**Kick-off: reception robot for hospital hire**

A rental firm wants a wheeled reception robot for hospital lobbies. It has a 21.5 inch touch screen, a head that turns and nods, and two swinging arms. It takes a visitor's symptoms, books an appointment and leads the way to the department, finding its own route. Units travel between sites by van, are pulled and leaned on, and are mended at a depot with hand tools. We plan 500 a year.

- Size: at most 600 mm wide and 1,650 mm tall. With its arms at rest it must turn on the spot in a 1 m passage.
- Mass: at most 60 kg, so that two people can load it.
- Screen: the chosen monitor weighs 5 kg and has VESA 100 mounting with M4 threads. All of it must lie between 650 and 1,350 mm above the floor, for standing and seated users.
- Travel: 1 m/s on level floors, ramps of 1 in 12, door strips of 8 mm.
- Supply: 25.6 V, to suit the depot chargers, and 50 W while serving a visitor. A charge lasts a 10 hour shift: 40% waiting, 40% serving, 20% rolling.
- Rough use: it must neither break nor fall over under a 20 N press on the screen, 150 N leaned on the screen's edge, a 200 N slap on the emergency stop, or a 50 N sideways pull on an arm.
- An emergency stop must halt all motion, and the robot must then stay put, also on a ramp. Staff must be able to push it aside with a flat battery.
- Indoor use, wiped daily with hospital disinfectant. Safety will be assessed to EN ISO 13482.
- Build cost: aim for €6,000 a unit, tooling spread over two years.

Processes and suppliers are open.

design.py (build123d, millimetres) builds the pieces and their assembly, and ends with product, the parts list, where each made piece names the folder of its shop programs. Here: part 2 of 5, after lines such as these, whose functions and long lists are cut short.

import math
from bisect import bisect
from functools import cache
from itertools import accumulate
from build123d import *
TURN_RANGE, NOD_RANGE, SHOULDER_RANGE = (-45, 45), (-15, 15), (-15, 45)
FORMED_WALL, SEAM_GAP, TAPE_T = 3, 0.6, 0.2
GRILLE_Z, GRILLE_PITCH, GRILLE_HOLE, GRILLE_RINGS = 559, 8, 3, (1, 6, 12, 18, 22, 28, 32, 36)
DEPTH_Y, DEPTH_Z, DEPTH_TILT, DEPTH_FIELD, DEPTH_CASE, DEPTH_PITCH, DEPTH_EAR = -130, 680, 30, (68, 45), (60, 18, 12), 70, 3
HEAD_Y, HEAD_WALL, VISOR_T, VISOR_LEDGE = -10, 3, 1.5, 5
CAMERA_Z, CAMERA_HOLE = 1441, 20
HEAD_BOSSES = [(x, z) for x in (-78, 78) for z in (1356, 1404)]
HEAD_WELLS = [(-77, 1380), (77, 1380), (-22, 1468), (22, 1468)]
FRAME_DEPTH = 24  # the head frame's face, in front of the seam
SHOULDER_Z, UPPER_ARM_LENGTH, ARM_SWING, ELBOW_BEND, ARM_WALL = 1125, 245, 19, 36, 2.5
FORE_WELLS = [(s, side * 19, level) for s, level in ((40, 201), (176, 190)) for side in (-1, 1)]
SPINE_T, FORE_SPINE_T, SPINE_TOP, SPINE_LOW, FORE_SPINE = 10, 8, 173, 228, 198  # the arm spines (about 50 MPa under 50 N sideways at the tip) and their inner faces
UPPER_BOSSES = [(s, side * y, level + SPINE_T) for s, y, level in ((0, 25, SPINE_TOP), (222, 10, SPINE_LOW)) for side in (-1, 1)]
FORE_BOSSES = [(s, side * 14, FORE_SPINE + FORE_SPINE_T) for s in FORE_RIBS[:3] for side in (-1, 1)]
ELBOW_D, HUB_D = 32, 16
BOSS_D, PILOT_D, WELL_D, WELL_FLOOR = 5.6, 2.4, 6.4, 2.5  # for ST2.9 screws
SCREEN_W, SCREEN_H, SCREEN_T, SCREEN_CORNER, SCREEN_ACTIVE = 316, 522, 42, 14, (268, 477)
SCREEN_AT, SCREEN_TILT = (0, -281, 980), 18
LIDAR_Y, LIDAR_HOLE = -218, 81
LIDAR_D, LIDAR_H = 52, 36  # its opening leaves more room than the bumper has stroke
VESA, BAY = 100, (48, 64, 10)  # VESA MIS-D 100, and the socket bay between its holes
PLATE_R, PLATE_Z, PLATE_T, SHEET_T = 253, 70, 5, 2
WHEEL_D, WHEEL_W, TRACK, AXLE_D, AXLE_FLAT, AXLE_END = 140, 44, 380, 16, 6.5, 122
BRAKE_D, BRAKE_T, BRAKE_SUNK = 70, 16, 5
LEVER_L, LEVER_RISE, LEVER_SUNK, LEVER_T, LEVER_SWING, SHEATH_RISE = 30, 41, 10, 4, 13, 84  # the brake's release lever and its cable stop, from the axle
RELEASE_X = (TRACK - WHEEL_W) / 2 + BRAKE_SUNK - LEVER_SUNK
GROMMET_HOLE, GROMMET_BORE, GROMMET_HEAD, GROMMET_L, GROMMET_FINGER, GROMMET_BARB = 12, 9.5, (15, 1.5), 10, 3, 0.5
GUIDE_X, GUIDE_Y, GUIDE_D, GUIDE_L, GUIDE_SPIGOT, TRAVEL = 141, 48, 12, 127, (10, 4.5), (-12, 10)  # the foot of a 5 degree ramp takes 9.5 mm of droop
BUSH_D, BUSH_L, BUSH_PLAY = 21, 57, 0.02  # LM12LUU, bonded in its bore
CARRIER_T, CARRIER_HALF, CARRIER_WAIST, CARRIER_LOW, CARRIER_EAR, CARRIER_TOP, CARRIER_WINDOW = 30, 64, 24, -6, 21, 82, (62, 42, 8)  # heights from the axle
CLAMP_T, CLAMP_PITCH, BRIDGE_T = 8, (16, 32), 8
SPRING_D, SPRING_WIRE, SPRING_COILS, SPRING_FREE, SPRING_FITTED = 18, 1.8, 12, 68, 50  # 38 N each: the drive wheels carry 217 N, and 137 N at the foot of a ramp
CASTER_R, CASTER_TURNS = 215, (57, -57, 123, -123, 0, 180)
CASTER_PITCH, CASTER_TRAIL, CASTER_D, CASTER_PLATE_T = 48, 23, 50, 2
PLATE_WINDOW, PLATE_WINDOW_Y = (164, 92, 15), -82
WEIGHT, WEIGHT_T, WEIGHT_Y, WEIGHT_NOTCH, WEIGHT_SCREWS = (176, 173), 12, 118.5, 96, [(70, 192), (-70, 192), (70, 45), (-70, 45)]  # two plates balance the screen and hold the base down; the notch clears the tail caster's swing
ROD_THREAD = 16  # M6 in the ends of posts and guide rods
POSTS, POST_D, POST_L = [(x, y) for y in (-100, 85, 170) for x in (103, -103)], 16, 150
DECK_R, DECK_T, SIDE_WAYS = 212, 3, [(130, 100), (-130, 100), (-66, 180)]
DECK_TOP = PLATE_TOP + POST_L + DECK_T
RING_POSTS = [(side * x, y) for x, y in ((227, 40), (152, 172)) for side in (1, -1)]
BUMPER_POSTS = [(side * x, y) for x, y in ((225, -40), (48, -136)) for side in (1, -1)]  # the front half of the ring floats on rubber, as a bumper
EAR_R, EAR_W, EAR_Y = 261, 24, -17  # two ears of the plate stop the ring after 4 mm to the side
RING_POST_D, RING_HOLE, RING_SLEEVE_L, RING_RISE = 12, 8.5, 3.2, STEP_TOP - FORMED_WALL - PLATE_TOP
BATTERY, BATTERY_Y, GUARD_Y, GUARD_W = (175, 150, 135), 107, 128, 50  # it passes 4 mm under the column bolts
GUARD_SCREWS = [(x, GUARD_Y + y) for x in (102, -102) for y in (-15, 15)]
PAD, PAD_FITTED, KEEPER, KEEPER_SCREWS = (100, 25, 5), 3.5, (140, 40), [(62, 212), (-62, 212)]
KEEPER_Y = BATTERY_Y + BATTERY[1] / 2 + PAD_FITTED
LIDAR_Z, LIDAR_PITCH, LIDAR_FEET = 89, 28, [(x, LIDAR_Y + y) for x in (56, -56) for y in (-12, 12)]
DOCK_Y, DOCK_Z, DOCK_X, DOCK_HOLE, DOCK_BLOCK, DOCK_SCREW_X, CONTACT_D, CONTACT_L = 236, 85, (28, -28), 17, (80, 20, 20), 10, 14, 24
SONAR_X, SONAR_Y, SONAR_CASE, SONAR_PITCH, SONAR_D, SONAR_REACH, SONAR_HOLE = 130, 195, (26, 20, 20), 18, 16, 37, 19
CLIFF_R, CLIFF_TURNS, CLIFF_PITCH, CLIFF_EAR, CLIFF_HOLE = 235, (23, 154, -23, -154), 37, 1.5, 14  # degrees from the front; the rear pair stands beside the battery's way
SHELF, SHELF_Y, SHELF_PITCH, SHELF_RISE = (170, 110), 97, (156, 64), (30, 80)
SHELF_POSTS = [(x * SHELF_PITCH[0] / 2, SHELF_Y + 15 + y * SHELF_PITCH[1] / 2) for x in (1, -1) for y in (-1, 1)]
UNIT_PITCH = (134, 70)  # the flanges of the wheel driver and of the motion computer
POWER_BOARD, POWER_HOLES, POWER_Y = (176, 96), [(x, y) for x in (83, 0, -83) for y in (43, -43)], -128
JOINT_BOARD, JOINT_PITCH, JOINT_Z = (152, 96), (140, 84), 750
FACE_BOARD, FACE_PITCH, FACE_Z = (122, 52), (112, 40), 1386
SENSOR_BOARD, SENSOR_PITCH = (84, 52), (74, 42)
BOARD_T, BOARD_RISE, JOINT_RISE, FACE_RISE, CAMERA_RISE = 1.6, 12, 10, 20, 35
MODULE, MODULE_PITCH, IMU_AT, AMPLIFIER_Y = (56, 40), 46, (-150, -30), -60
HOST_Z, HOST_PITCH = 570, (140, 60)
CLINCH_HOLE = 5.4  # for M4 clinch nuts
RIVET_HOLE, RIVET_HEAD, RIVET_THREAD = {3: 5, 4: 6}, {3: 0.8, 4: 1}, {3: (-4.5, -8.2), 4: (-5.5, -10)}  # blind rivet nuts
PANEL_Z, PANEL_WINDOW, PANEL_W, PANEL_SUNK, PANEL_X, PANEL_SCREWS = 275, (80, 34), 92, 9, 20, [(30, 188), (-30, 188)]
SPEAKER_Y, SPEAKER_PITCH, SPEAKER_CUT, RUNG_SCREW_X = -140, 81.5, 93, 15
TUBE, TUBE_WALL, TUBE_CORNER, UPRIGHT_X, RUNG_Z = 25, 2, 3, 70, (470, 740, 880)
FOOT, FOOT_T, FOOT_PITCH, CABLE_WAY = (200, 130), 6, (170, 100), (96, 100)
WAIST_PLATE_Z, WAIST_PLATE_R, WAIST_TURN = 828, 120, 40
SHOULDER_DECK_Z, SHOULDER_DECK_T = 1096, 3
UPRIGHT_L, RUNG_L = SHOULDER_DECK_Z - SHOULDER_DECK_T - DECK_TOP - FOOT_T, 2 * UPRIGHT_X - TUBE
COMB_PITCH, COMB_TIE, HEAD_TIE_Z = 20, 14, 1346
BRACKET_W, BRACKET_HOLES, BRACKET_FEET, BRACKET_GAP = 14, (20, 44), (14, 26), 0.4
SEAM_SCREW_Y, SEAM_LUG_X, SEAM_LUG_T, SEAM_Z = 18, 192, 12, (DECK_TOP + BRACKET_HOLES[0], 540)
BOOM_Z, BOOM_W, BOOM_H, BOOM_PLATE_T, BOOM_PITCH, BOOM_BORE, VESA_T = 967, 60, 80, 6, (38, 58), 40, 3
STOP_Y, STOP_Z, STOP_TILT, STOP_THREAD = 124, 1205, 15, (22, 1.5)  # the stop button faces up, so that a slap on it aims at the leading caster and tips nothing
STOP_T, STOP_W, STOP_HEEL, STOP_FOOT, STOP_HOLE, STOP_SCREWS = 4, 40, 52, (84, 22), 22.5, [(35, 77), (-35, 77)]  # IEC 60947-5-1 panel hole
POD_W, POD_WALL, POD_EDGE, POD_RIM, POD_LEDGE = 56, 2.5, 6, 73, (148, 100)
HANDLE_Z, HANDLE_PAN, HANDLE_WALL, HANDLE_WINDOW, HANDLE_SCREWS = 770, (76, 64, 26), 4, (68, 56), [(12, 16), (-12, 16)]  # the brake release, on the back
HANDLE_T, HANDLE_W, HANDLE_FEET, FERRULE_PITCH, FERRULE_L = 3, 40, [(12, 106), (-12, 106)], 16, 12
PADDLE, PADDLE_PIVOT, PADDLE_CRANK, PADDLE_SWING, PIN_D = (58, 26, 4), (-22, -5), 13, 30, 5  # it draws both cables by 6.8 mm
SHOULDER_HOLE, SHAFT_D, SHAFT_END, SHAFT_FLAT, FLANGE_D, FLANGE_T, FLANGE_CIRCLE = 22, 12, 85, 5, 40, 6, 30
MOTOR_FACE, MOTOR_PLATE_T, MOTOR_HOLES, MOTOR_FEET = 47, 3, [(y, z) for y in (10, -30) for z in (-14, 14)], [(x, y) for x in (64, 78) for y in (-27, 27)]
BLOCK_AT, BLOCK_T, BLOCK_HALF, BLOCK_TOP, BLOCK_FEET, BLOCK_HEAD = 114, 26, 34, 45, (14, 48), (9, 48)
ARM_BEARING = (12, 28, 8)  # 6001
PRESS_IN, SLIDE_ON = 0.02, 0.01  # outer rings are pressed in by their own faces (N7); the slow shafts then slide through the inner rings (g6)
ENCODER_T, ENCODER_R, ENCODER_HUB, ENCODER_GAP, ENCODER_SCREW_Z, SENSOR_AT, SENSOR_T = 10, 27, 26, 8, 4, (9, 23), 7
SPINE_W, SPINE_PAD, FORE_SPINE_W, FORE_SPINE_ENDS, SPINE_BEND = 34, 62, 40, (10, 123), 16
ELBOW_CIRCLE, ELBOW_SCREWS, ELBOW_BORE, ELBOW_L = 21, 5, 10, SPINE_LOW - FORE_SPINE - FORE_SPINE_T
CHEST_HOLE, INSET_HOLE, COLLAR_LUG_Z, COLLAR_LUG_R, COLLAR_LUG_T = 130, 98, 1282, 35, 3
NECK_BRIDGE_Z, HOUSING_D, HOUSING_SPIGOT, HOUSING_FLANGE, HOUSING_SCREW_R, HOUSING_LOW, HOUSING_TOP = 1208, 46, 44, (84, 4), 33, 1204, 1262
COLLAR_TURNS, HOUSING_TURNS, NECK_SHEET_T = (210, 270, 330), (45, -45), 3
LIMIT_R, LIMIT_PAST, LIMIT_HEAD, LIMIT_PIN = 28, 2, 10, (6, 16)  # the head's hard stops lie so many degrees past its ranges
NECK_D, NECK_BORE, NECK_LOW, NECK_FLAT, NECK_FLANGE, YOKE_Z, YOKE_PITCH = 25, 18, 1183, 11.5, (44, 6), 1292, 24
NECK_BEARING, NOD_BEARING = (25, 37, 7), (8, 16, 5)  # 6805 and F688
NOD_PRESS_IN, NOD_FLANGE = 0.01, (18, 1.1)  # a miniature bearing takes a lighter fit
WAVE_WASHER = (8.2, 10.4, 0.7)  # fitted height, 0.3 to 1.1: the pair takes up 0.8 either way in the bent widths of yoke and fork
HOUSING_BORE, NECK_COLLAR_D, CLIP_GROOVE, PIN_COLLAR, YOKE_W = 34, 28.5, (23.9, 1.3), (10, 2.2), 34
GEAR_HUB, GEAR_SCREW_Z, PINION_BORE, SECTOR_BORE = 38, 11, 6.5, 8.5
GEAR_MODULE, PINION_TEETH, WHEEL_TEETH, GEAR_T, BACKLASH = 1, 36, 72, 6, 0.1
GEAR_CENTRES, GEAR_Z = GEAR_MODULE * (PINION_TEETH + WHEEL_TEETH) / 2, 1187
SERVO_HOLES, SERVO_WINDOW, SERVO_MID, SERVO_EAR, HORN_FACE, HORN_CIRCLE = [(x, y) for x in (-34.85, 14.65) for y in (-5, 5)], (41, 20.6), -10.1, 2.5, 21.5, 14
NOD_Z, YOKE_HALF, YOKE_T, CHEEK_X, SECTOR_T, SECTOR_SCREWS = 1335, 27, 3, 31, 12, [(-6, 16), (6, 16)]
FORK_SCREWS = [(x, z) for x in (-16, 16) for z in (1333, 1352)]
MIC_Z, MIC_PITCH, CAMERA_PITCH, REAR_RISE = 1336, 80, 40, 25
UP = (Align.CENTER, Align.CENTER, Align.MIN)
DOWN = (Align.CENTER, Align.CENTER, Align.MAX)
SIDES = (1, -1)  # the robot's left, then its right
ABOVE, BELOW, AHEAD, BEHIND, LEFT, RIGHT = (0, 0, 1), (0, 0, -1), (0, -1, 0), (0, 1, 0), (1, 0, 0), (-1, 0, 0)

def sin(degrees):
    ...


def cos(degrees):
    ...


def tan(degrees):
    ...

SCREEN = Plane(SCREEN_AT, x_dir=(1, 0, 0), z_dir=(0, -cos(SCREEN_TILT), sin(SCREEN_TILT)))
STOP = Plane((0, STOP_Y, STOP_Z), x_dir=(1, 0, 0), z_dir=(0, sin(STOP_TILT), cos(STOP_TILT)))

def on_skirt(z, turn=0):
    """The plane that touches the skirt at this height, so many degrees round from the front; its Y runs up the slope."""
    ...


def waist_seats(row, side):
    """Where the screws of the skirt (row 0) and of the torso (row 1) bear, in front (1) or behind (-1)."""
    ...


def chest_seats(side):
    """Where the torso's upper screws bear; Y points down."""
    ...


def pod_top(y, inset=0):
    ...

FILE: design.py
# ---------------------------------------------------------------- sheet metal

def bent(spots, t, radius=None):
    """The edge view of a bent sheet with this middle line; the inside radius is one thickness, if none is given."""
    spots = [Vector(*spot) for spot in spots]
    ways = [(b - a).normalized() for a, b in zip(spots, spots[1:])]
    lefts = [Vector(-way.Y, way.X) * (t / 2) for way in ways]
    with BuildSketch(mode=Mode.PRIVATE) as view:
        with BuildLine():
            for side in SIDES:
                start = spots[0] + lefts[0] * side
                for k, corner in enumerate(spots[1:-1]):
                    setback = ((radius or t) + t / 2) * tan(ways[k].get_angle(ways[k + 1]) / 2)
                    flat = Line(start, corner - ways[k] * setback + lefts[k] * side)
                    start = corner + ways[k + 1] * setback + lefts[k + 1] * side
                    TangentArc(flat @ 1, start, tangent=ways[k])
                Line(start, spots[-1] + lefts[-1] * side)
            for end in (0, -1):
                Line(spots[end] + lefts[end], spots[end] - lefts[end])
        make_face()
    return view.sketch


def hat(half, height, foot, t=SHEET_T):
    """The edge view of a hat section; half and height are outside sizes, and its feet stand on 0."""
    line = [(foot, t / 2), (half - t / 2, t / 2), (half - t / 2, height - t / 2)]
    return bent([(-x, z) for x, z in line] + line[::-1], t)


def angle(foot, height, t=SHEET_T):
    """The edge view of an angle, with its outside corner at the origin."""
    return bent([(foot, t / 2), (math.copysign(t / 2, foot), t / 2), (math.copysign(t / 2, foot), height)], t)


def holes(d, spots):
    """A sketch of round holes."""
    return Sketch([Pos(*spot) * Face(Wire.make_circle(d / 2)) for spot in spots])


def corners(pitch, x=0, y=0):
    return [(x + i * pitch[0] / 2, y + j * pitch[1] / 2) for i in SIDES for j in SIDES]


def circle_of(d, count, first=0):
    return [(d / 2 * cos(first + 360 * k / count), d / 2 * sin(first + 360 * k / count)) for k in range(count)]


def bracket_place(seat, drop):
    """Where a cover bracket stands behind a screw's seat; drop: from the seat to the bracket's foot."""
    return seat * Location((0, -drop, -FORMED_WALL - BRACKET_GAP), (-90, 0, 0))


def waist_brackets():
    return [bracket_place(seat, BRACKET_HOLES[0]) for side in SIDES for seat in waist_seats(0, side)]


def chest_brackets():
    return [bracket_place(seat, BRACKET_HOLES[0]) for side in SIDES for seat in chest_seats(side)]


def skirt_brackets():
    return [Pos(side * SEAM_LUG_X, SEAM_LUG_T / 2, DECK_TOP) for side in SIDES]


def bracket_feet(places):
    return [place * Pos(0, y, SHEET_T) for place in places for y in BRACKET_FEET]


def plan_of(places):
    return [(place.position.X, place.position.Y) for place in places]


# ---------------------------------------------------------------- chassis

def caster_places():
    return [Rot(0, 0, turn) * Pos(0, -CASTER_R, PLATE_Z) for turn in CASTER_TURNS]


def cliff_places():
    """Under the plate's rim, looking down."""
    return [Rot(0, 0, turn) * Location((0, -CLIFF_R, PLATE_Z), (180, 0, 0)) for turn in CLIFF_TURNS]


def sonar_screws():
    return [(side * SONAR_X + x, y) for side in SIDES for x, y in pair(SONAR_PITCH, SONAR_Y)]


def make_base_plate():
    with BuildPart() as plate:
        with BuildSketch():
            with Locations((0, EAR_Y)):
                Rectangle(2 * EAR_R, EAR_W)
            Circle(EAR_R, mode=Mode.INTERSECT)
            Circle(PLATE_R)
            with GridLocations(TRACK - 8, 0, 2, 1):
                RectangleRounded(WHEEL_W + 20, WHEEL_D + 10, 6, mode=Mode.SUBTRACT)
            with GridLocations(2 * AXLE_END, 0, 2, 1):
                RectangleRounded(120, 2 * CARRIER_WAIST + 8, 10, mode=Mode.SUBTRACT)
            with Locations((0, PLATE_WINDOW_Y)):
                RectangleRounded(*PLATE_WINDOW, mode=Mode.SUBTRACT)
            add(holes(CLIFF_HOLE, plan_of(cliff_places())), mode=Mode.SUBTRACT)
            add(holes(GUIDE_SPIGOT[0], corners((2 * GUIDE_X, 2 * GUIDE_Y))), mode=Mode.SUBTRACT)  # H7
            add(holes(6.6, POSTS + RING_POSTS), mode=Mode.SUBTRACT)
            add(holes(6, WEIGHT_SCREWS + plan_of(on(corners((CASTER_PITCH, CASTER_PITCH)), 0, caster_places()))), mode=Mode.SUBTRACT)
            add(holes(4, KEEPER_SCREWS + GUARD_SCREWS + LIDAR_FEET + BUMPER_POSTS + pair(2 * DOCK_SCREW_X, DOCK_Y)), mode=Mode.SUBTRACT)
            add(holes(3, corners(SENSOR_PITCH) + sonar_screws() + plan_of(on(pair(CLIFF_PITCH), 0, cliff_places()))), mode=Mode.SUBTRACT)
        extrude(amount=PLATE_T)
    return plate.part


def make_counterweight():
    with BuildPart() as weight:
        with BuildSketch():
            with Locations((0, WEIGHT_Y)):
                RectangleRounded(*WEIGHT, 10)
            with Locations((0, CASTER_R)):
                RectangleRounded(WEIGHT_NOTCH, WEIGHT_NOTCH, 10, mode=Mode.SUBTRACT)
            add(holes(6.6, WEIGHT_SCREWS), mode=Mode.SUBTRACT)
        extrude(amount=-WEIGHT_T)
    return weight.part


def make_upper_deck():
    with BuildPart() as deck:
        with BuildSketch():
            Circle(DECK_R)
            RectangleRounded(*CABLE_WAY, 15, mode=Mode.SUBTRACT)
            add(holes(36, SIDE_WAYS) + holes(GROMMET_HOLE, pair(2 * RELEASE_X)), mode=Mode.SUBTRACT)
            add(holes(9, corners(FOOT_PITCH)), mode=Mode.SUBTRACT)
            add(holes(6.6, POSTS), mode=Mode.SUBTRACT)
            add(holes(4, SHELF_POSTS + PANEL_SCREWS + plan_of(bracket_feet(skirt_brackets()))), mode=Mode.SUBTRACT)
            add(holes(3, [(x, y + POWER_Y) for x, y in POWER_HOLES] + [(IMU_AT[0] + side * MODULE_PITCH / 2, IMU_AT[1]) for side in SIDES]), mode=Mode.SUBTRACT)
        extrude(amount=-DECK_T)
    return deck.part


def tapped_rod(d, length):
    with BuildPart() as rod:
        Cylinder(d / 2, length, align=UP)
        chamfer(rod.edges().filter_by(GeomType.CIRCLE), 0.5)
        with Locations(Pos(0, 0, length), Rot(180, 0, 0)):
            Hole(6 / 2, ROD_THREAD)
    return rod.part


def make_deck_post():
    return tapped_rod(POST_D, POST_L)


def make_ring_post():
    return tapped_rod(RING_POST_D, RING_RISE)


def make_guide_rod():
    """Its spigots (g6) stand in reamed holes of the base plate and the bridge, which hold the pitch."""
    d, length = GUIDE_SPIGOT
    with BuildPart() as rod:
        add(Pos(0, 0, -length) * tapped_rod(d - SLIDE_ON, GUIDE_L + 2 * length))
        add(sleeve(d - 1, GUIDE_D, GUIDE_L))
        chamfer(rod.edges().filter_by(GeomType.CIRCLE).group_by(SortBy.RADIUS)[-1], 0.3)
    return rod.part


def make_wheel_carrier():
    """Rolls on two guide rods in long ball bushes, which bear the tyre's overhang and its drive, and seats the hub motor's axle."""
    with BuildPart() as carrier:
        with BuildSketch(Plane.YZ):
            half = [(CARRIER_WAIST, CARRIER_LOW), (CARRIER_WAIST, CARRIER_EAR), (CARRIER_HALF, CARRIER_EAR), (CARRIER_HALF, CARRIER_TOP)]
            Polygon(*half, *[(-y, z) for y, z in half[::-1]], align=None)
            with Locations((0, -10)):
                SlotCenterToCenter(20, AXLE_D, rotation=90, mode=Mode.SUBTRACT)
            with Locations((0, (CARRIER_EAR + CARRIER_TOP) / 2)):
                RectangleRounded(*CARRIER_WINDOW, mode=Mode.SUBTRACT)
        extrude(amount=CARRIER_T / 2, both=True)
        with GridLocations(0, 2 * GUIDE_Y, 1, 2):
            Hole((GUIDE_D + 1) / 2)
        with Locations(Location((0, 0, CARRIER_EAR), (180, 0, 0))), GridLocations(0, 2 * GUIDE_Y, 1, 2):
            CounterSinkHole((BUSH_D + BUSH_PLAY) / 2, BUSH_D / 2 + 0.5, BUSH_L, 90)
        with Locations(Location((0, 0, CARRIER_LOW), (180, 0, 0))), GridLocations(*CLAMP_PITCH, 2, 2):
            Hole(5 / 2, 14)
    return carrier.part


def make_axle_clamp():
    with BuildPart() as clamp:
        with BuildSketch():
            RectangleRounded(CARRIER_T, 2 * CARRIER_WAIST, 3)
            add(holes(5.5, corners(CLAMP_PITCH)), mode=Mode.SUBTRACT)
        extrude(amount=-CLAMP_T)
    return clamp.part


def make_spring_bridge():
    with BuildPart() as bridge:
        with BuildSketch():
            RectangleRounded(CARRIER_T, 2 * CARRIER_HALF, 8)
            add(holes(GUIDE_SPIGOT[0], [(0, side * GUIDE_Y) for side in SIDES]), mode=Mode.SUBTRACT)  # H7
            Circle(6 / 2, mode=Mode.SUBTRACT)
        extrude(amount=BRIDGE_T)
    return bridge.part


def make_wheel_spring():  # drawn as the room that its coils take
    return sleeve(SPRING_D - 2 * SPRING_WIRE, SPRING_D, SPRING_FITTED)


def make_battery_guard():
    """A foam-lined strap over the pack, with a lip in front; the pack slides in from behind."""
    half, height, lip = BATTERY[0] / 2 + PAD_FITTED + SHEET_T, BATTERY[2] + PAD_FITTED + SHEET_T, BATTERY_Y - (BATTERY[1] + SHEET_T) / 2
    with BuildPart() as guard:
        extrude(Plane.XZ.offset(-GUARD_Y) * hat(half, height, half + 17), amount=GUARD_W / 2, both=True)
        extrude(Plane.YZ * bent([(lip, height - 22), (lip, height - SHEET_T / 2), (GUARD_Y, height - SHEET_T / 2)], SHEET_T), amount=30, both=True)
        extrude(holes(4.5, GUARD_SCREWS), amount=SHEET_T, mode=Mode.SUBTRACT)
    return guard.part


def make_battery_keeper():
    """Its foam pad presses the pack against the guard's lip."""
    with BuildPart() as keeper:
        extrude(Plane.YZ * Pos(KEEPER_Y, 0) * angle(KEEPER_SCREWS[0][1] + 8 - KEEPER_Y, KEEPER[1]), amount=KEEPER[0] / 2, both=True)
        extrude(holes(4.5, KEEPER_SCREWS), amount=SHEET_T, mode=Mode.SUBTRACT)
    return keeper.part


def make_battery_pad():
    with BuildPart() as pad:
        Box(*PAD, align=UP)
    return pad.part


def make_lidar_plate():
    with BuildPart() as plate:
        with BuildSketch():
            with Locations((0, LIDAR_Y)):
                RectangleRounded(124, 38, 6)
            add(holes(4.5, LIDAR_FEET) + holes(3.4, corners((LIDAR_PITCH, LIDAR_PITCH), 0, LIDAR_Y)), mode=Mode.SUBTRACT)
        extrude(amount=-SHEET_T)
    return plate.part


def make_dock_block():
    with BuildPart() as block:
        Box(*DOCK_BLOCK)
        with GridLocations(2 * DOCK_SCREW_X, 0, 2, 1):
            Hole(4.5 / 2)
        with Locations(*[Location((x, 0, 0), (90, 0, 0)) for x in DOCK_X]):
            Hole(5.5 / 2)
    return block.part


def make_dock_contact():
    with BuildPart() as contact:
        Cylinder(CONTACT_D / 2, CONTACT_L, align=UP)
        chamfer(contact.edges().filter_by(GeomType.CIRCLE), 1)
        with Locations(Rot(180, 0, 0)):
            Hole(5 / 2, 12)
    return contact.part


def make_shelf():
    with BuildPart() as shelf:
        with BuildSketch():
            with Locations((0, SHELF_Y)):
                RectangleRounded(*SHELF, 6)
            add(holes(4.5, SHELF_POSTS), mode=Mode.SUBTRACT)
            add(holes(CLINCH_HOLE, corners(UNIT_PITCH, 0, SHELF_Y)), mode=Mode.SUBTRACT)
        extrude(amount=SHEET_T)
    return shelf.part


def panel_face():
    return on_skirt(PANEL_Z + 3, 180).offset(-PANEL_SUNK)


def make_service_panel():
    """Carries the main switch and the charge socket behind the rear skirt's window."""
    middle, low = panel_face().offset(-SHEET_T / 2), DECK_TOP + SHEET_T / 2
    heel, tip = middle.origin + middle.y_dir * ((low - middle.origin.Z) / middle.y_dir.Z), middle.origin + middle.y_dir * 26
    with BuildPart() as panel:
        extrude(Plane.YZ * bent([(PANEL_SCREWS[0][1] - 10, low), (heel.Y, low), (tip.Y, tip.Z)], SHEET_T), amount=PANEL_W / 2, both=True)
        extrude(Plane.XY.offset(DECK_TOP) * holes(4.5, PANEL_SCREWS), amount=SHEET_T, mode=Mode.SUBTRACT)
        extrude(middle * (holes(19.2, [(-PANEL_X, 0)]) + holes(16.2, [(PANEL_X, 0)])), amount=SHEET_T, both=True, mode=Mode.SUBTRACT)
    return panel.part


def make_cover_bracket():
    with BuildPart() as bracket:
        extrude(Plane.YZ * angle(BRACKET_FEET[1] + 7, BRACKET_HOLES[1] + 7), amount=BRACKET_W / 2, both=True)
        extrude(holes(4.5, [(0, y) for y in BRACKET_FEET]), amount=SHEET_T, mode=Mode.SUBTRACT)
        extrude(Plane.XZ * holes(CLINCH_HOLE, [(0, z) for z in BRACKET_HOLES]), amount=-SHEET_T, mode=Mode.SUBTRACT)
    return bracket.part


def make_skirt_bracket():
    with BuildPart() as bracket:
        extrude(Plane.YZ * angle(BRACKET_FEET[1] + 7, BRACKET_HOLES[0] + 9), amount=BRACKET_W / 2, both=True)
        extrude(holes(4.5, [(0, y) for y in BRACKET_FEET]), amount=SHEET_T, mode=Mode.SUBTRACT)
        extrude(Plane.XZ * holes(4.5, [(0, BRACKET_HOLES[0])]), amount=-SHEET_T, mode=Mode.SUBTRACT)
    return bracket.part


def circuit_board(size, screws):
    with BuildPart() as board:
        with BuildSketch():
            RectangleRounded(*size, 3)
            add(holes(3.2, screws), mode=Mode.SUBTRACT)
        extrude(amount=BOARD_T)
    return board.part


def make_power_board():
    return circuit_board(POWER_BOARD, POWER_HOLES)


def make_joint_board():
    return circuit_board(JOINT_BOARD, corners(JOINT_PITCH))


def make_face_board():
    return circuit_board(FACE_BOARD, corners(FACE_PITCH))


def make_sensor_board():
    return circuit_board(SENSOR_BOARD, corners(SENSOR_PITCH))


# ---------------------------------------------------------------- column and screen boom

def box_tube(w, h, length):
    with BuildPart() as tube:
        with BuildSketch():
            RectangleRounded(w, h, TUBE_CORNER)
            RectangleRounded(w - 2 * TUBE_WALL, h - 2 * TUBE_WALL, TUBE_CORNER - TUBE_WALL, mode=Mode.SUBTRACT)
        extrude(amount=length)
    return tube.part


def make_column_foot():
    with BuildPart() as foot:
        with BuildSketch():
            RectangleRounded(*FOOT, 10)
            RectangleRounded(*CABLE_WAY, 15, mode=Mode.SUBTRACT)
            add(holes(9, corners(FOOT_PITCH)), mode=Mode.SUBTRACT)
        extrude(amount=FOOT_T)
    return foot.part


def make_upright():
    with BuildPart() as tube:
        add(box_tube(TUBE, TUBE, UPRIGHT_L))
        for d, z, pitch in ((4, HOST_Z, HOST_PITCH[1]), (3, JOINT_Z, JOINT_PITCH[1])):
            with Locations(Location((0, TUBE / 2, z - DECK_TOP - FOOT_T), (-90, 0, 0))), GridLocations(0, pitch, 1, 2):
                Hole(RIVET_HOLE[d] / 2, 2 * TUBE_WALL)
    return tube.part


def make_rung():
    with BuildPart() as tube:
        add(box_tube(TUBE, TUBE, RUNG_L))
        with Locations(Location((0, TUBE / 2, RUNG_L / 2), (-90, 0, 0))), GridLocations(0, 2 * RUNG_SCREW_X, 1, 2):
            Hole(RIVET_HOLE[4] / 2, 2 * TUBE_WALL)
    return tube.part


def make_cable_comb():
    """Five bridges for cable ties."""
    with BuildPart() as comb:
        extrude(Plane.YZ * Pos(TUBE / 2, 0) * angle(-20, COMB_TIE + 9), amount=2 * COMB_PITCH + 4, both=True)
        with BuildSketch(Plane.XZ), Locations((0, COMB_TIE)), GridLocations(COMB_PITCH, 0, 4, 1):
            RectangleRounded(COMB_PITCH - 8, 8, 2)
        extrude(amount=-TUBE, mode=Mode.SUBTRACT)
        extrude(holes(4.5, [(side * RUNG_SCREW_X, 0) for side in SIDES]), amount=SHEET_T, mode=Mode.SUBTRACT)
    return comb.part


def make_waist_plate():
    with BuildPart() as plate:
        with BuildSketch():
            Circle(WAIST_PLATE_R)
            RectangleRounded(CABLE_WAY[0], 190, 25, mode=Mode.SUBTRACT)
            with GridLocations(2 * UPRIGHT_X, 0, 2, 1):
                RectangleRounded(TUBE + 0.3, TUBE + 0.3, TUBE_CORNER, mode=Mode.SUBTRACT)
            with Locations((UPRIGHT_X + TUBE / 2, 0)):
                SlotOverall(36, 16, mode=Mode.SUBTRACT)  # for the power trunk
            add(holes(4, HANDLE_FEET + plan_of(bracket_feet(waist_brackets()))), mode=Mode.SUBTRACT)
        extrude(amount=-DECK_T)
    return plate.part


def make_shoulder_deck():
    half = [(58, -122), (144, -38), (144, 36), (64, 90)]
    with BuildPart() as deck:
        with BuildSketch() as plan:
            Polygon(*half, *[(-x, y) for x, y in half[::-1]], align=None)
            fillet(plan.vertices(), 6)
            with Locations((0, -27)):
                RectangleRounded(80, 166, 20, mode=Mode.SUBTRACT)
            add(holes(5.5, [spot for side in SIDES for spot in corners(BLOCK_FEET, side * (BLOCK_AT + BLOCK_T / 2))]), mode=Mode.SUBTRACT)
            add(holes(4, [(side * x, y) for side in SIDES for x, y in MOTOR_FEET] + STOP_SCREWS + plan_of(bracket_feet(chest_brackets()))), mode=Mode.SUBTRACT)
        extrude(amount=-SHOULDER_DECK_T)
    return deck.part


def make_boom_plate():
    with BuildPart() as plate:
        with BuildSketch():
            RectangleRounded(2 * UPRIGHT_X, BOOM_H + 10, 4)
            Circle(BOOM_BORE / 2, mode=Mode.SUBTRACT)
            add(holes(6.6, corners(BOOM_PITCH)), mode=Mode.SUBTRACT)
        extrude(amount=BOOM_PLATE_T)
    return plate.part


def make_boom_end():
    with BuildPart() as plate:
        with BuildSketch():
            RectangleRounded(BOOM_W, BOOM_H, TUBE_CORNER)
            Circle(BOOM_BORE / 2, mode=Mode.SUBTRACT)
            add(holes(6, corners(BOOM_PITCH)), mode=Mode.SUBTRACT)
        extrude(amount=BOOM_PLATE_T)
    return plate.part


def boom_length():
    """Along its middle, from the end plate to the back of the VESA plate."""
    back = SCREEN.offset(-SCREEN_T - VESA_T).origin
    return -back.Y - (BOOM_Z - back.Z) * tan(SCREEN_TILT) - TUBE / 2 - 2 * BOOM_PLATE_T


def make_boom():
    with BuildPart() as tube:
        add(box_tube(BOOM_W, BOOM_H, boom_length() + BOOM_H))
        split(bisect_by=Plane((0, 0, boom_length()), z_dir=(0, sin(SCREEN_TILT), cos(SCREEN_TILT))), keep=Keep.BOTTOM)
    return tube.part


def make_vesa_plate():
    with BuildPart() as plate:
        with BuildSketch():
            RectangleRounded(VESA + 20, VESA + 20, 10)
            RectangleRounded(*BAY[:2], 6, mode=Mode.SUBTRACT)
            add(holes(4.5, corners((VESA, VESA))), mode=Mode.SUBTRACT)
        extrude(amount=-VESA_T)
    return plate.part


def make_speaker_bracket():
    rise = GRILLE_Z - RUNG_Z[0] - TUBE / 2 - RIVET_HEAD[4]
    with BuildPart() as bracket:
        extrude(Plane.YZ * Pos(SPEAKER_Y, 0) * angle(TUBE / 2 - SPEAKER_Y, rise + 53), amount=53, both=True)
        extrude(Plane.XZ.offset(-SPEAKER_Y) * (holes(SPEAKER_CUT, [(0, rise)]) + holes(CLINCH_HOLE, corners((SPEAKER_PITCH, SPEAKER_PITCH), 0, rise))), amount=-SHEET_T, mode=Mode.SUBTRACT)
        with BuildSketch():
            add(holes(4.5, [(side * RUNG_SCREW_X, 0) for side in SIDES]))
            add(holes(3, [(side * MODULE_PITCH / 2, AMPLIFIER_Y) for side in SIDES]))
            with GridLocations(2 * 55, 0, 2, 1):
                RectangleRounded(60, 70, 5)  # leaves the rung free for ties
        extrude(amount=SHEET_T, mode=Mode.SUBTRACT)
    return bracket.part


def handle_face():
    return on_skirt(HANDLE_Z + 1.5, 180).offset(-PANEL_SUNK)


def make_handle_bracket():
    """Hangs through the waist plate, and carries the brake release behind the rear skirt's upper window."""
    middle, high = handle_face().offset(-HANDLE_PAN[2] - HANDLE_T / 2), WAIST_PLATE_Z + HANDLE_T / 2
    heel, tip = middle.origin + middle.y_dir * ((high - middle.origin.Z) / middle.y_dir.Z), middle.origin - middle.y_dir * 20
    with BuildPart() as bracket:
        extrude(Plane.YZ * bent([(HANDLE_FEET[0][1] + 8, high), (heel.Y, high), (tip.Y, tip.Z)], HANDLE_T), amount=HANDLE_W / 2, both=True)
        extrude(Plane.XY.offset(WAIST_PLATE_Z) * holes(4.5, HANDLE_FEET), amount=HANDLE_T, mode=Mode.SUBTRACT)
        extrude(middle * holes(4, HANDLE_SCREWS), amount=HANDLE_T, both=True, mode=Mode.SUBTRACT)
    return bracket.part


def stop_blank():
    """The stop bracket as it is bent. Its tongue reaches back into the pod; the button screws into it, and clamps the pod."""
    middle = STOP.offset(-POD_WALL - STOP_T / 2)
    tip, foot = middle.origin + middle.y_dir * 17, STOP_SCREWS[0][1]
    line = [(foot, SHOULDER_DECK_Z + STOP_T / 2), (STOP_HEEL, SHOULDER_DECK_Z + STOP_T / 2), (STOP_HEEL, pod_top(STOP_HEEL, POD_WALL + STOP_T / 2)), (tip.Y, tip.Z)]
    with BuildPart() as bracket:
        extrude(Plane.YZ * bent(line, STOP_T), amount=STOP_W / 2, both=True)
        with BuildSketch(Plane.XY.offset(SHOULDER_DECK_Z)):
            with Locations((0, foot)):
                RectangleRounded(*STOP_FOOT, 4)
            add(holes(4.5, STOP_SCREWS), mode=Mode.SUBTRACT)
        extrude(amount=STOP_T)
    return bracket.part


def make_stop_bracket():
    with BuildPart() as bracket:
        add(stop_blank())
        with Locations(STOP.location):
            Hole(STOP_THREAD[0] / 2, POD_WALL + 2 * STOP_T)
    return bracket.part


# ---------------------------------------------------------------- shoulders and arm spines

def make_motor_bracket():
    """One piece for both sides: the motor's holes are there twice."""
    rise = SHOULDER_Z - SHOULDER_DECK_Z
    with BuildPart() as bracket:
        extrude(Plane.XZ * Pos(MOTOR_FACE, 0) * angle(38, rise + 21, MOTOR_PLATE_T), amount=37, both=True)
        face = holes(14, [(0, rise)]) + holes(4.5, [(side * y, rise + z) for side in SIDES for y, z in MOTOR_HOLES])
        extrude(Plane.YZ.offset(MOTOR_FACE) * face, amount=MOTOR_PLATE_T, mode=Mode.SUBTRACT)
        extrude(holes(4.5, MOTOR_FEET), amount=MOTOR_PLATE_T, mode=Mode.SUBTRACT)
    return bracket.part

def make_bearing_block():
    """Two 6001 seats, N7; Z runs outward along the shaft, Y up."""
    low = SHOULDER_DECK_Z - SHOULDER_Z
    with BuildPart() as block:
        with BuildSketch(), Locations((0, (low + BLOCK_TOP) / 2)):
            Rectangle(2 * BLOCK_HALF, BLOCK_TOP - low)
        extrude(amount=BLOCK_T)
        Hole(24 / 2)
        with Locations(Pos(0, 0, BLOCK_T), Rot(180, 0, 0)):
            CounterSinkHole((ARM_BEARING[1] - PRESS_IN) / 2, ARM_BEARING[1] / 2 + 0.5, ARM_BEARING[2], 90)
        with Locations(*[(side * SENSOR_AT[0], SENSOR_AT[1]) for side in SIDES]):
            Hole(3 / 2, 8)
        with Locations(Location((0, low, BLOCK_T / 2), (90, 0, 0))), GridLocations(*BLOCK_FEET[::-1], 2, 2):
            Hole(5 / 2, 11)
        with Locations(Location((0, BLOCK_TOP, BLOCK_HEAD[0]), (-90, 0, 0))), GridLocations(BLOCK_HEAD[1], 0, 2, 1):
            Hole(4 / 2, 10)
    return block.part


def make_shoulder_shaft():
    with BuildPart() as shaft:
        with BuildSketch(Plane.XZ):
            seat, flange, journal = BLOCK_AT + BLOCK_T, SPINE_TOP - FLANGE_T, (SHAFT_D - SLIDE_ON) / 2
            Polygon((0, SHAFT_END), (SHAFT_D / 2 - 0.8, SHAFT_END), (journal, SHAFT_END + 0.8), (journal, seat), (HUB_D / 2, seat), (HUB_D / 2, flange),
                    (FLANGE_D / 2, flange), (FLANGE_D / 2, SPINE_TOP), (0, SPINE_TOP), align=None)
        revolve(axis=Axis.Z)
        with Locations((SHAFT_FLAT, 0, SHAFT_END)):  # the flat for the coupling and the encoder ring
            Box(5, SHAFT_D, BLOCK_AT - 2 - SHAFT_END, align=(Align.MIN, Align.CENTER, Align.MIN), mode=Mode.SUBTRACT)
        with Locations((0, 0, SPINE_TOP)), PolarLocations(FLANGE_CIRCLE / 2, 4, 45):
            Hole(4 / 2, FLANGE_T)
    return shaft.part


def make_upper_spine():
    top, low = SPINE_TOP + SPINE_T / 2, SPINE_LOW + SPINE_T / 2
    with BuildPart() as spine:
        extrude(Plane.XZ * bent([(0, top), (27, top), (200, low), (UPPER_ARM_LENGTH + 17, low)], SPINE_T, SPINE_BEND), amount=SPINE_W / 2, both=True)
        with BuildSketch(Plane.XY.offset(SPINE_TOP)):
            SlotOverall(SPINE_PAD, FLANGE_D, rotation=90)
        extrude(amount=SPINE_T)
        with BuildSketch(Plane.XY.offset(SPINE_TOP)):
            add(holes(4.5, circle_of(FLANGE_CIRCLE, 4, 45) + [(UPPER_ARM_LENGTH + x, y) for x, y in circle_of(ELBOW_CIRCLE, ELBOW_SCREWS)]))
            add(holes(3.2, [spot[:2] for spot in UPPER_BOSSES]))
        extrude(amount=100, mode=Mode.SUBTRACT)
    return spine.part


def make_elbow_spacer():
    """Five holes: half a pitch is the elbow's bend, so one piece serves both arms."""
    with BuildPart() as spacer:
        Cylinder(ELBOW_D / 2, ELBOW_L, align=UP)
        chamfer(spacer.edges().filter_by(GeomType.CIRCLE), 0.5)
        Hole(ELBOW_BORE / 2)
        with PolarLocations(ELBOW_CIRCLE / 2, ELBOW_SCREWS):
            Hole(4 / 2)
    return spacer.part


def make_forearm_spine():
    with BuildPart() as spine:
        with BuildSketch(Plane.XY.offset(FORE_SPINE)):
            SlotCenterPoint((ELBOW_D / 2, 0), (0, 0), ELBOW_D)
            with Locations((sum(FORE_SPINE_ENDS) / 2, 0)):
                RectangleRounded(FORE_SPINE_ENDS[1] - FORE_SPINE_ENDS[0], FORE_SPINE_W, 4)
            add(holes(WELL_D + 6, [spot[:2] for spot in FORE_WELLS[:2]]), mode=Mode.SUBTRACT)
            add(holes(4.5, circle_of(ELBOW_CIRCLE, ELBOW_SCREWS, ELBOW_BEND)), mode=Mode.SUBTRACT)
            add(holes(3.2, [spot[:2] for spot in FORE_BOSSES]), mode=Mode.SUBTRACT)
        extrude(amount=FORE_SPINE_T)
    return spine.part


# ---------------------------------------------------------------- neck and head frame

def servo_cutout():
    """The window and the tapped holes for a standard servo, about its output."""
    return Pos(SERVO_MID, 0) * Sketch([Face.make_rect(*SERVO_WINDOW)]) + holes(3, SERVO_HOLES)


def housing_spots(turns):
    return [(HOUSING_SCREW_R * cos(turn), HOUSING_SCREW_R * sin(turn)) for turn in turns]


def limit_bolts():
    """Two bolts of the neck housing, whose heads stop the pin in the turn gear."""
    touch = math.degrees(math.acos((LIMIT_R ** 2 + HOUSING_SCREW_R ** 2 - (LIMIT_HEAD + LIMIT_PIN[0]) ** 2 / 4) / (2 * LIMIT_R * HOUSING_SCREW_R)))
    return housing_spots([180 + side * (TURN_RANGE[1] + LIMIT_PAST + touch) for side in SIDES])


def make_neck_bridge():
    rise = NECK_BRIDGE_Z - SHOULDER_Z - BLOCK_TOP
    with BuildPart() as bridge:
        extrude(Plane.XZ * hat(BLOCK_AT - 4, rise, BLOCK_AT + 16, NECK_SHEET_T), amount=44, both=True)
        with BuildSketch():
            Circle(HOUSING_SPIGOT / 2 + 0.15)
            add(holes(4, housing_spots(HOUSING_TURNS)) + holes(6.2, limit_bolts()))
            add(holes(4.5, corners((2 * (BLOCK_AT + BLOCK_HEAD[0]), BLOCK_HEAD[1]))))
            add(Location((GEAR_CENTRES, 0), -90) * servo_cutout())
        extrude(amount=rise, mode=Mode.SUBTRACT)
    return bridge.part


def collar_screws():
    return [(COLLAR_LUG_R * cos(turn), COLLAR_LUG_R * sin(turn)) for turn in COLLAR_TURNS]


def make_neck_housing():
    """Two 6805 seats, N7."""
    length, spigot = HOUSING_TOP - HOUSING_LOW, NECK_BRIDGE_Z - HOUSING_LOW
    with BuildPart() as housing:
        Cylinder(HOUSING_SPIGOT / 2, spigot, align=UP)
        chamfer(housing.edges().sort_by(Axis.Z)[0], 0.5)
        with Locations((0, 0, spigot)):
            Cylinder(HOUSING_FLANGE[0] / 2, HOUSING_FLANGE[1], align=UP)
            Cylinder(HOUSING_D / 2, length - spigot, align=UP)
        Hole(HOUSING_BORE / 2)
        with Locations(Pos(0, 0, length), Rot(180, 0, 0)):
            CounterSinkHole((NECK_BEARING[1] - PRESS_IN) / 2, NECK_BEARING[1] / 2 + 0.5, NECK_BEARING[2], 90)
        with Locations(*housing_spots(HOUSING_TURNS)):
            Hole(4.5 / 2)
        with Locations(*limit_bolts()):
            Hole(6.2 / 2)
        with Locations(*collar_screws()):
            Hole(3 / 2)
    return housing.part


def make_neck_shaft():
    """Hollow for the head's cables; its origin is at its lower end."""
    seat, top = HOUSING_TOP - NECK_LOW, YOKE_Z - NECK_LOW
    with BuildPart() as shaft:
        Cylinder((NECK_D - SLIDE_ON) / 2, seat, align=UP)
        chamfer(shaft.edges().sort_by(Axis.Z)[0], 0.5)
        with Locations((0, 0, top)):
            Cylinder(NECK_COLLAR_D / 2, top - seat, align=DOWN)
            Cylinder(NECK_FLANGE[0] / 2, NECK_FLANGE[1], align=DOWN)
            with GridLocations(YOKE_PITCH, YOKE_PITCH, 2, 2):
                Hole(3 / 2, NECK_FLANGE[1])
        with Locations(Pos(0, 0, top), Rot(180, 0, 0)):
            CounterSinkHole(NECK_BORE / 2, NECK_BORE / 2 + 0.8, top, 90)
        add(Pos(0, 0, GEAR_Z - NECK_LOW - CLIP_GROOVE[1]) * sleeve(CLIP_GROOVE[0], NECK_D + 1, CLIP_GROOVE[1]), mode=Mode.SUBTRACT)  # DIN 471 groove
        with Locations((0, NECK_FLAT, GEAR_Z - NECK_LOW + GEAR_SCREW_Z)):
            Box(NECK_D, 5, 8, align=(Align.CENTER, Align.MIN, Align.CENTER), mode=Mode.SUBTRACT)
    return shaft.part


def gear_plan(teeth):
    """Involute teeth at 20 degrees, one of them on the X axis."""
    pitch = GEAR_MODULE * teeth / 2
    base, root, tip = pitch * cos(20), pitch - 1.25 * GEAR_MODULE, pitch + GEAR_MODULE
    involute = lambda r: math.degrees(math.tan(math.acos(min(base / r, 1))) - math.acos(min(base / r, 1)))
    half = lambda r: 90 / teeth - math.degrees(BACKLASH / 2 / pitch) + involute(pitch) - involute(r)
    flanks = [[Vector(r, 0).rotate(Axis.Z, 360 * k / teeth + way * half(r)) for r in (root, pitch, tip)[::-way]] for k in range(teeth) for way in (-1, 1)]
    edges = [edge for flank, after in zip(flanks, flanks[1:] + flanks[:1]) for edge in (Edge.make_three_point_arc(*flank), Edge.make_line(flank[-1], after[0]))]
    return Face(Wire(edges))


def make_turn_gear():
    with BuildPart() as gear:
        extrude(gear_plan(WHEEL_TEETH), amount=GEAR_T)
        Cylinder(GEAR_HUB / 2, HOUSING_LOW - GEAR_Z - 1.5, align=UP)
        Cylinder(NECK_COLLAR_D / 2, HOUSING_LOW - GEAR_Z, align=UP)
        Hole(NECK_D / 2 + 0.02)
        with Locations(Location((0, GEAR_HUB / 2, GEAR_SCREW_Z), (-90, 0, 0))):
            Hole(5 / 2, 10)
        with Locations((-LIMIT_R, 0)):
            Hole((LIMIT_PIN[0] - PRESS_IN) / 2)
    return gear.part


def make_pinion():
    """Screwed to the servo's disc horn."""
    with BuildPart() as pinion:
        extrude(gear_plan(PINION_TEETH), amount=GEAR_T)
        Hole(PINION_BORE / 2)
        with PolarLocations(HORN_CIRCLE / 2, 4):
            Hole(3.2 / 2)
    return pinion.part


def sector_plan():
    with BuildSketch(mode=Mode.PRIVATE) as plan:
        Polygon((-9, -8), (45, -24), (45, 24), (-9, 8), align=None)
        fillet(plan.vertices().filter_by(lambda v: v.X < 20), 7)
    return plan.sketch


def make_nod_sector():
    with BuildPart() as sector:
        extrude(gear_plan(WHEEL_TEETH), amount=SECTOR_T)
        extrude(sector_plan(), amount=SECTOR_T, mode=Mode.INTERSECT)
        Hole(SECTOR_BORE / 2)
        with Locations(*[(z, y) for y, z in SECTOR_SCREWS]):
            Hole(3.2 / 2)
    return sector.part


def make_yoke():
    """Its left leg runs on past the bearing and carries the limit bolt and the nod servo."""
    pivot, middle = NOD_Z - YOKE_Z, YOKE_HALF - YOKE_T / 2
    servo = pivot + GEAR_CENTRES
    with BuildPart() as yoke:
        extrude(Plane.XZ * bent([(-middle, pivot), (-middle, YOKE_T / 2), (middle, YOKE_T / 2), (middle, servo)], YOKE_T), amount=YOKE_W / 2, both=True)
        with BuildSketch(Plane.YZ.offset(-YOKE_HALF)), Locations((0, pivot)):
            Circle(YOKE_W / 2)
        extrude(amount=YOKE_T)
        with BuildSketch(Plane.YZ.offset(YOKE_HALF)), Locations((-SERVO_MID, servo)):
            RectangleRounded(62, 32, 4)
        extrude(amount=-YOKE_T)
        with BuildSketch(Plane.YZ):
            add(holes(NOD_BEARING[1] - NOD_PRESS_IN, [(0, pivot)]) + holes(6.2, [(0, pivot + LIMIT_R)]))
            add(Location((0, servo), 180) * servo_cutout())
        extrude(amount=YOKE_HALF, both=True, mode=Mode.SUBTRACT)
        extrude(holes(NECK_BORE + 2, [(0, 0)]) + holes(3.4, corners((YOKE_PITCH, YOKE_PITCH))), amount=YOKE_T, mode=Mode.SUBTRACT)
    return yoke.part


def make_pivot_pin():
    """Slides in its bearing against a wave washer; the fork's cheek rides up the collar's chamfer."""
    with BuildPart() as pin:
        Cylinder((NOD_BEARING[0] - SLIDE_ON) / 2, NOD_BEARING[2] + WAVE_WASHER[2], align=DOWN)
        chamfer(pin.edges().sort_by(Axis.Z)[0], 0.3)
        Cylinder(PIN_COLLAR[0] / 2, PIN_COLLAR[1], align=UP)
        chamfer(pin.edges().sort_by(Axis.Z)[-1], 1)
        Hole(4 / 2)
    return pin.part


def make_head_fork():
    """Its origin is on the nod axis. The slot in its left cheek ends on the limit bolt's head."""
    middle, front, swing = CHEEK_X + NECK_SHEET_T / 2, HEAD_Y - FRAME_DEPTH + 1.5 * NECK_SHEET_T, NOD_RANGE[1] + LIMIT_PAST
    arc = Edge.make_circle(LIMIT_R, start_angle=90 - swing, end_angle=90 + swing)
    with BuildPart() as fork:
        extrude(Pos(0, 0, -9) * bent([(-middle, 12), (-middle, front), (middle, front), (middle, 12)], NECK_SHEET_T), amount=32, dir=(0, 0, 1))
        fillet(fork.edges().filter_by(Axis.X).group_by(Axis.Y)[-1], 5)
        for width, mode in ((2 * LIMIT_HEAD, Mode.ADD), (LIMIT_HEAD + 0.6, Mode.SUBTRACT)):
            with BuildSketch(Plane.YZ.offset(CHEEK_X)):
                SlotArc(arc, width)
            extrude(amount=NECK_SHEET_T, mode=mode)
        extrude(Plane.YZ * holes(4.2, [(0, 0)]), amount=50, both=True, mode=Mode.SUBTRACT)
        extrude(Plane.YZ * holes(3, SECTOR_SCREWS), amount=50, mode=Mode.SUBTRACT)
        extrude(Plane.XZ * (holes(3, [(x, z - NOD_Z) for x, z in FORK_SCREWS]) + holes(7, [(x, HEAD_TIE_Z - NOD_Z) for x in (-6, 6)])), amount=50, mode=Mode.SUBTRACT)
    return fork.part


def make_head_frame():
    """Drawn flat; its Y is the height above the floor."""
    half = [(48, 1326), (82.5, 1351), (82.5, 1408), (25, 1473)]
    with BuildPart() as frame:
        with BuildSketch() as plan:
            Polygon(*half, *[(-x, z) for x, z in half[::-1]], align=None)
            fillet(plan.vertices(), 3)
            with Locations((0, 1391)):
                RectangleRounded(102, 56, 6, mode=Mode.SUBTRACT)
            add(holes(3.4, HEAD_BOSSES + FORK_SCREWS) + holes(7, [(x, HEAD_TIE_Z) for x in (-6, 6)]), mode=Mode.SUBTRACT)
            add(holes(3, HEAD_WELLS + corners(FACE_PITCH, 0, FACE_Z) + [(side * pitch / 2, z) for pitch, z in ((CAMERA_PITCH, CAMERA_Z), (MIC_PITCH, MIC_Z)) for side in SIDES]), mode=Mode.SUBTRACT)
        extrude(amount=-NECK_SHEET_T)
    return frame.part


# ---------------------------------------------------------------- bought units

MOUTHS = {"XT60": (14, 7), "XT30": (9, 4.5), "MR30": (10.5, 4.5), "Micro-Fit 2x4": (12, 6), "pluggable 3.81 2": (8, 7), "barrel": (6, 6), "HDMI": (14, 4.6), "RJ45": (12, 9),
          "USB-A": (12.5, 5), "USB-C": (8.4, 2.6), "JST XH 2": (6.5, 4), "JST XH 3": (9, 4), "JST PH 2": (5, 3.5), "JST PH 3": (7, 3.5), "JST PH 4": (9, 3.5), "JST GH 4": (5.5, 3), "SMA": (6, 6)}
SOCKETS = {  # of the bought units, in their own frames: plug, mouth, way out, row of pins
    "Battery": {"out": ("XT60", (-20, -75, 75), AHEAD, LEFT), "data": ("JST PH 3", (24, -75, 75), AHEAD, LEFT)},
    "Cliff sensor": {"out": ("JST PH 3", (0, 0, 0), BELOW, LEFT)},
    "Sonar": {"out": ("JST PH 4", (0, 0, SONAR_CASE[2]), ABOVE, LEFT)},
    "Dock receiver": {"out": ("JST PH 4", (0, -8, 6), AHEAD, LEFT)},
    "Lidar": {"usb": ("USB-C", (0, LIDAR_D / 2, 5), BEHIND, LEFT)},
    "Depth camera": {"usb": ("USB-C", (20, 0, -DEPTH_CASE[2]), BELOW, LEFT)},
    "Inertial unit": {"usb": ("USB-C", (0, 20, 7), BEHIND, LEFT)},
    "Wheel driver": {"supply": ("XT30", (14, -48.5, 14), AHEAD, LEFT), "stop": ("JST XH 3", (36, -48.5, 14), AHEAD, LEFT), "can": ("JST PH 4", (48, 48.5, 14), BEHIND, LEFT),
                     "left motor": ("MR30", (60, 2, 16), LEFT, BEHIND), "left encoder": ("Micro-Fit 2x4", (60, 21, 16), LEFT, BEHIND),
                     "right motor": ("MR30", (-60, 2, 16), RIGHT, BEHIND), "right encoder": ("Micro-Fit 2x4", (-60, 21, 16), RIGHT, BEHIND),
                     "left brake": ("JST XH 2", (60, 36, 16), LEFT, BEHIND), "right brake": ("JST XH 2", (-60, 36, 16), RIGHT, BEHIND), "halt": ("JST PH 2", (-6, -48.5, 14), AHEAD, LEFT)},
    "Motion computer": {"supply": ("pluggable 3.81 2", (60, -25, 19), LEFT, BEHIND), "wheels": ("JST PH 4", (48, 50, 16), BEHIND, LEFT), "joints": ("JST PH 4", (-60, -30, 19), RIGHT, BEHIND),
                        "inertial": ("USB-A", (-60, 0, 19), RIGHT, BEHIND), "lidar": ("USB-A", (-14, -50, 16), AHEAD, LEFT), "lan": ("RJ45", (-38, -50, 16), AHEAD, LEFT),
                        "sensors": ("USB-A", (8, -50, 16), AHEAD, LEFT), "battery": ("JST PH 3", (34, -50, 16), AHEAD, LEFT), "depth": ("USB-A", (60, 10, 19), LEFT, BEHIND)},
    "Host computer": {"supply": ("pluggable 3.81 2", (-63, -10, 16), RIGHT, BEHIND), "audio": ("JST PH 3", (0, -40, 12), AHEAD, LEFT), "lan": ("RJ45", (38, -40, 12), AHEAD, LEFT),
                      "video": ("HDMI", (26, 40, 12), BEHIND, LEFT), "touch": ("USB-A", (4, 40, 12), BEHIND, LEFT), "aerial": ("SMA", (46, 40, 12), BEHIND, LEFT),
                      "camera": ("USB-A", (-18, 40, 12), BEHIND, LEFT), "microphones": ("USB-A", (-38, 40, 12), BEHIND, LEFT)},
    "Amplifier": {"supply": ("JST XH 2", (10, 12, 16), ABOVE, LEFT), "in": ("JST PH 3", (0, 20, 9), BEHIND, LEFT), "out": ("JST XH 2", (0, -8, 16), ABOVE, LEFT)},
    "Screen case": {"video": ("HDMI", (-6, 16, -32), BELOW, LEFT), "touch": ("USB-C", (-10, -4, -32), BELOW, LEFT), "supply": ("barrel", (11, -2, -32), BELOW, LEFT),
                    "aerial": ("SMA", (0, -15, -32), BELOW, LEFT)},
    "Arm motor": {"coils": ("JST PH 4", (-80, 0, -26), RIGHT, BEHIND)},
    "Servo case": {"in": ("JST XH 3", (-30.3, 0, -20), RIGHT, BEHIND)},
    "Camera": {"usb": ("JST GH 4", (-6, -5, 0), BELOW, LEFT)},
    "Microphones": {"usb": ("JST GH 4", (-24, 0, 0), BELOW, LEFT)},
}


def mouths(name):
    return [Solid.extrude(Face.make_rect(*MOUTHS[plug], Plane(at, row, out)), Vector(out) * -4) for plug, at, out, row in SOCKETS[name].values()]


def make_screen_case():
    """Its origin is the middle of the glass."""
    with BuildPart() as case:
        with BuildSketch():
            RectangleRounded(SCREEN_W, SCREEN_H, SCREEN_CORNER)
        extrude(amount=-14)
        fillet(case.edges().group_by(Axis.Z)[-1], 1.5)
        for depth, less in ((14, 6), (SCREEN_T, 70)):
            with BuildSketch(Plane.XY.offset(-depth)):
                RectangleRounded(SCREEN_W - less, SCREEN_H - less, SCREEN_CORNER)
        loft()
        Box(SCREEN_ACTIVE[0] + 2, SCREEN_ACTIVE[1] + 2, 10, align=DOWN, mode=Mode.SUBTRACT)
        with Locations((0, SCREEN_H / 2 - 10)):
            Hole(6 / 2, 1.5)  # the screen's own camera
        with Locations((-113, -SCREEN_H / 2, -6)):
            Cylinder(4, 5, rotation=(90, 0, 0))  # standby key
        with Locations((SCREEN_W / 2, -175, -6)):
            Box(5, 14, 6)  # side key
        with Locations((SCREEN_W / 2, -110, -8)):
            Box(14, 24, 10)  # cover of the side port
        with Locations(Location((0, 0, -SCREEN_T), (180, 0, 0))):
            Box(*BAY, align=DOWN, mode=Mode.SUBTRACT)
            with GridLocations(VESA, VESA, 2, 2):
                Hole(4 / 2, 9)
            with GridLocations(12, 340, 15, 2):
                Box(3, 50, 4, mode=Mode.SUBTRACT)  # vents
        add(mouths("Screen case"), mode=Mode.SUBTRACT)
    return case.part


def make_screen_panel():
    with BuildPart() as panel:
        Box(*SCREEN_ACTIVE, 10, align=DOWN)
    return panel.part


def make_screen_aerial():
    """The Wi-Fi stub that hangs from the screen's lower corner; its feed ends at the SMA socket in the monitor's bay."""
    with BuildPart() as aerial:
        with BuildLine() as path:
            Spline((-SCREEN_W / 2, -244, -8), (-166, -251, -8), (-183, -262, -8), (-208, -281, -8), tangents=[(-1, 0, 0), (-1, -1, 0)])
        with BuildSketch(Plane(path.line @ 0, z_dir=path.line % 0)):
            Circle(2.2)
        sweep()
    return aerial.part


def make_hub_stator():
    """The axle with its flat, and the wound stator; Z runs outward from the wheel's middle."""
    with BuildPart() as stator:
        Cylinder(45, 26)
        with Locations((0, 0, 17)):
            Cylinder(AXLE_D / 2, 17 + TRACK / 2 - AXLE_END, align=DOWN)
        with Locations((0, -AXLE_FLAT, -WHEEL_W / 2 - 8)):
            Box(AXLE_D, 5, 60, align=(Align.CENTER, Align.MAX, Align.MAX), mode=Mode.SUBTRACT)
        with PolarLocations(40, 27):
            Box(14, 2.5, 26, mode=Mode.SUBTRACT)
    return stator.part


def make_hub_rotor():
    with BuildPart() as rotor:
        Cylinder(56, WHEEL_W)
        Cylinder(45.5, 30, mode=Mode.SUBTRACT)
        with Locations((0, 0, 17.1)):
            Cylinder(AXLE_D / 2 + 0.05, WHEEL_W, align=DOWN, mode=Mode.SUBTRACT)
        with Locations((0, 0, -WHEEL_W / 2)):
            Hole(BRAKE_D / 2 + 0.5, BRAKE_SUNK + 0.3)
            with PolarLocations(50.5, 6):
                Hole(3, 1.5)
    return rotor.part


def make_hub_brake():
    """Fast on the axle; its springs press the lining on the rotor whenever the coil has no current. Its arm carries the release lever and stops the cable's sheath."""
    with BuildPart() as brake:
        Cylinder(BRAKE_D / 2, BRAKE_T, align=DOWN)
        chamfer(brake.edges().sort_by(Axis.Z)[0], 1)
        with BuildSketch(Plane.XY.offset(-BRAKE_T)):
            Polygon((7 - LEVER_L, 0), (7 - LEVER_L, SHEATH_RISE - 10), (0, SHEATH_RISE - 10), (0, SHEATH_RISE), (-7 - LEVER_L, SHEATH_RISE), (-7 - LEVER_L, 0), align=None)
        extrude(amount=BRAKE_T - LEVER_SUNK - LEVER_T / 2 - 0.1)
        with Locations((0, SHEATH_RISE - 5, -BRAKE_T)):
            Box(12, 10, 10, align=UP)
        with Locations((-LEVER_L, LEVER_RISE, LEVER_T / 2 + 0.1 - LEVER_SUNK)):
            Cylinder(PIN_D / 2, LEVER_T + 1, align=DOWN)
            Cylinder(4, 1.4, align=UP)
        Hole(AXLE_D / 2)
    return brake.part


def make_brake_lever():
    """Pulled up, its cam lifts the brake's springs off the lining; they bring it back."""
    with BuildPart() as lever:
        with BuildSketch():
            SlotCenterPoint((LEVER_L / 2, 0), (0, 0), 9)
            add(holes(PIN_D + 0.1, [(0, 0), (LEVER_L, 0)]), mode=Mode.SUBTRACT)
        extrude(amount=LEVER_T / 2, both=True)
    return lever.part
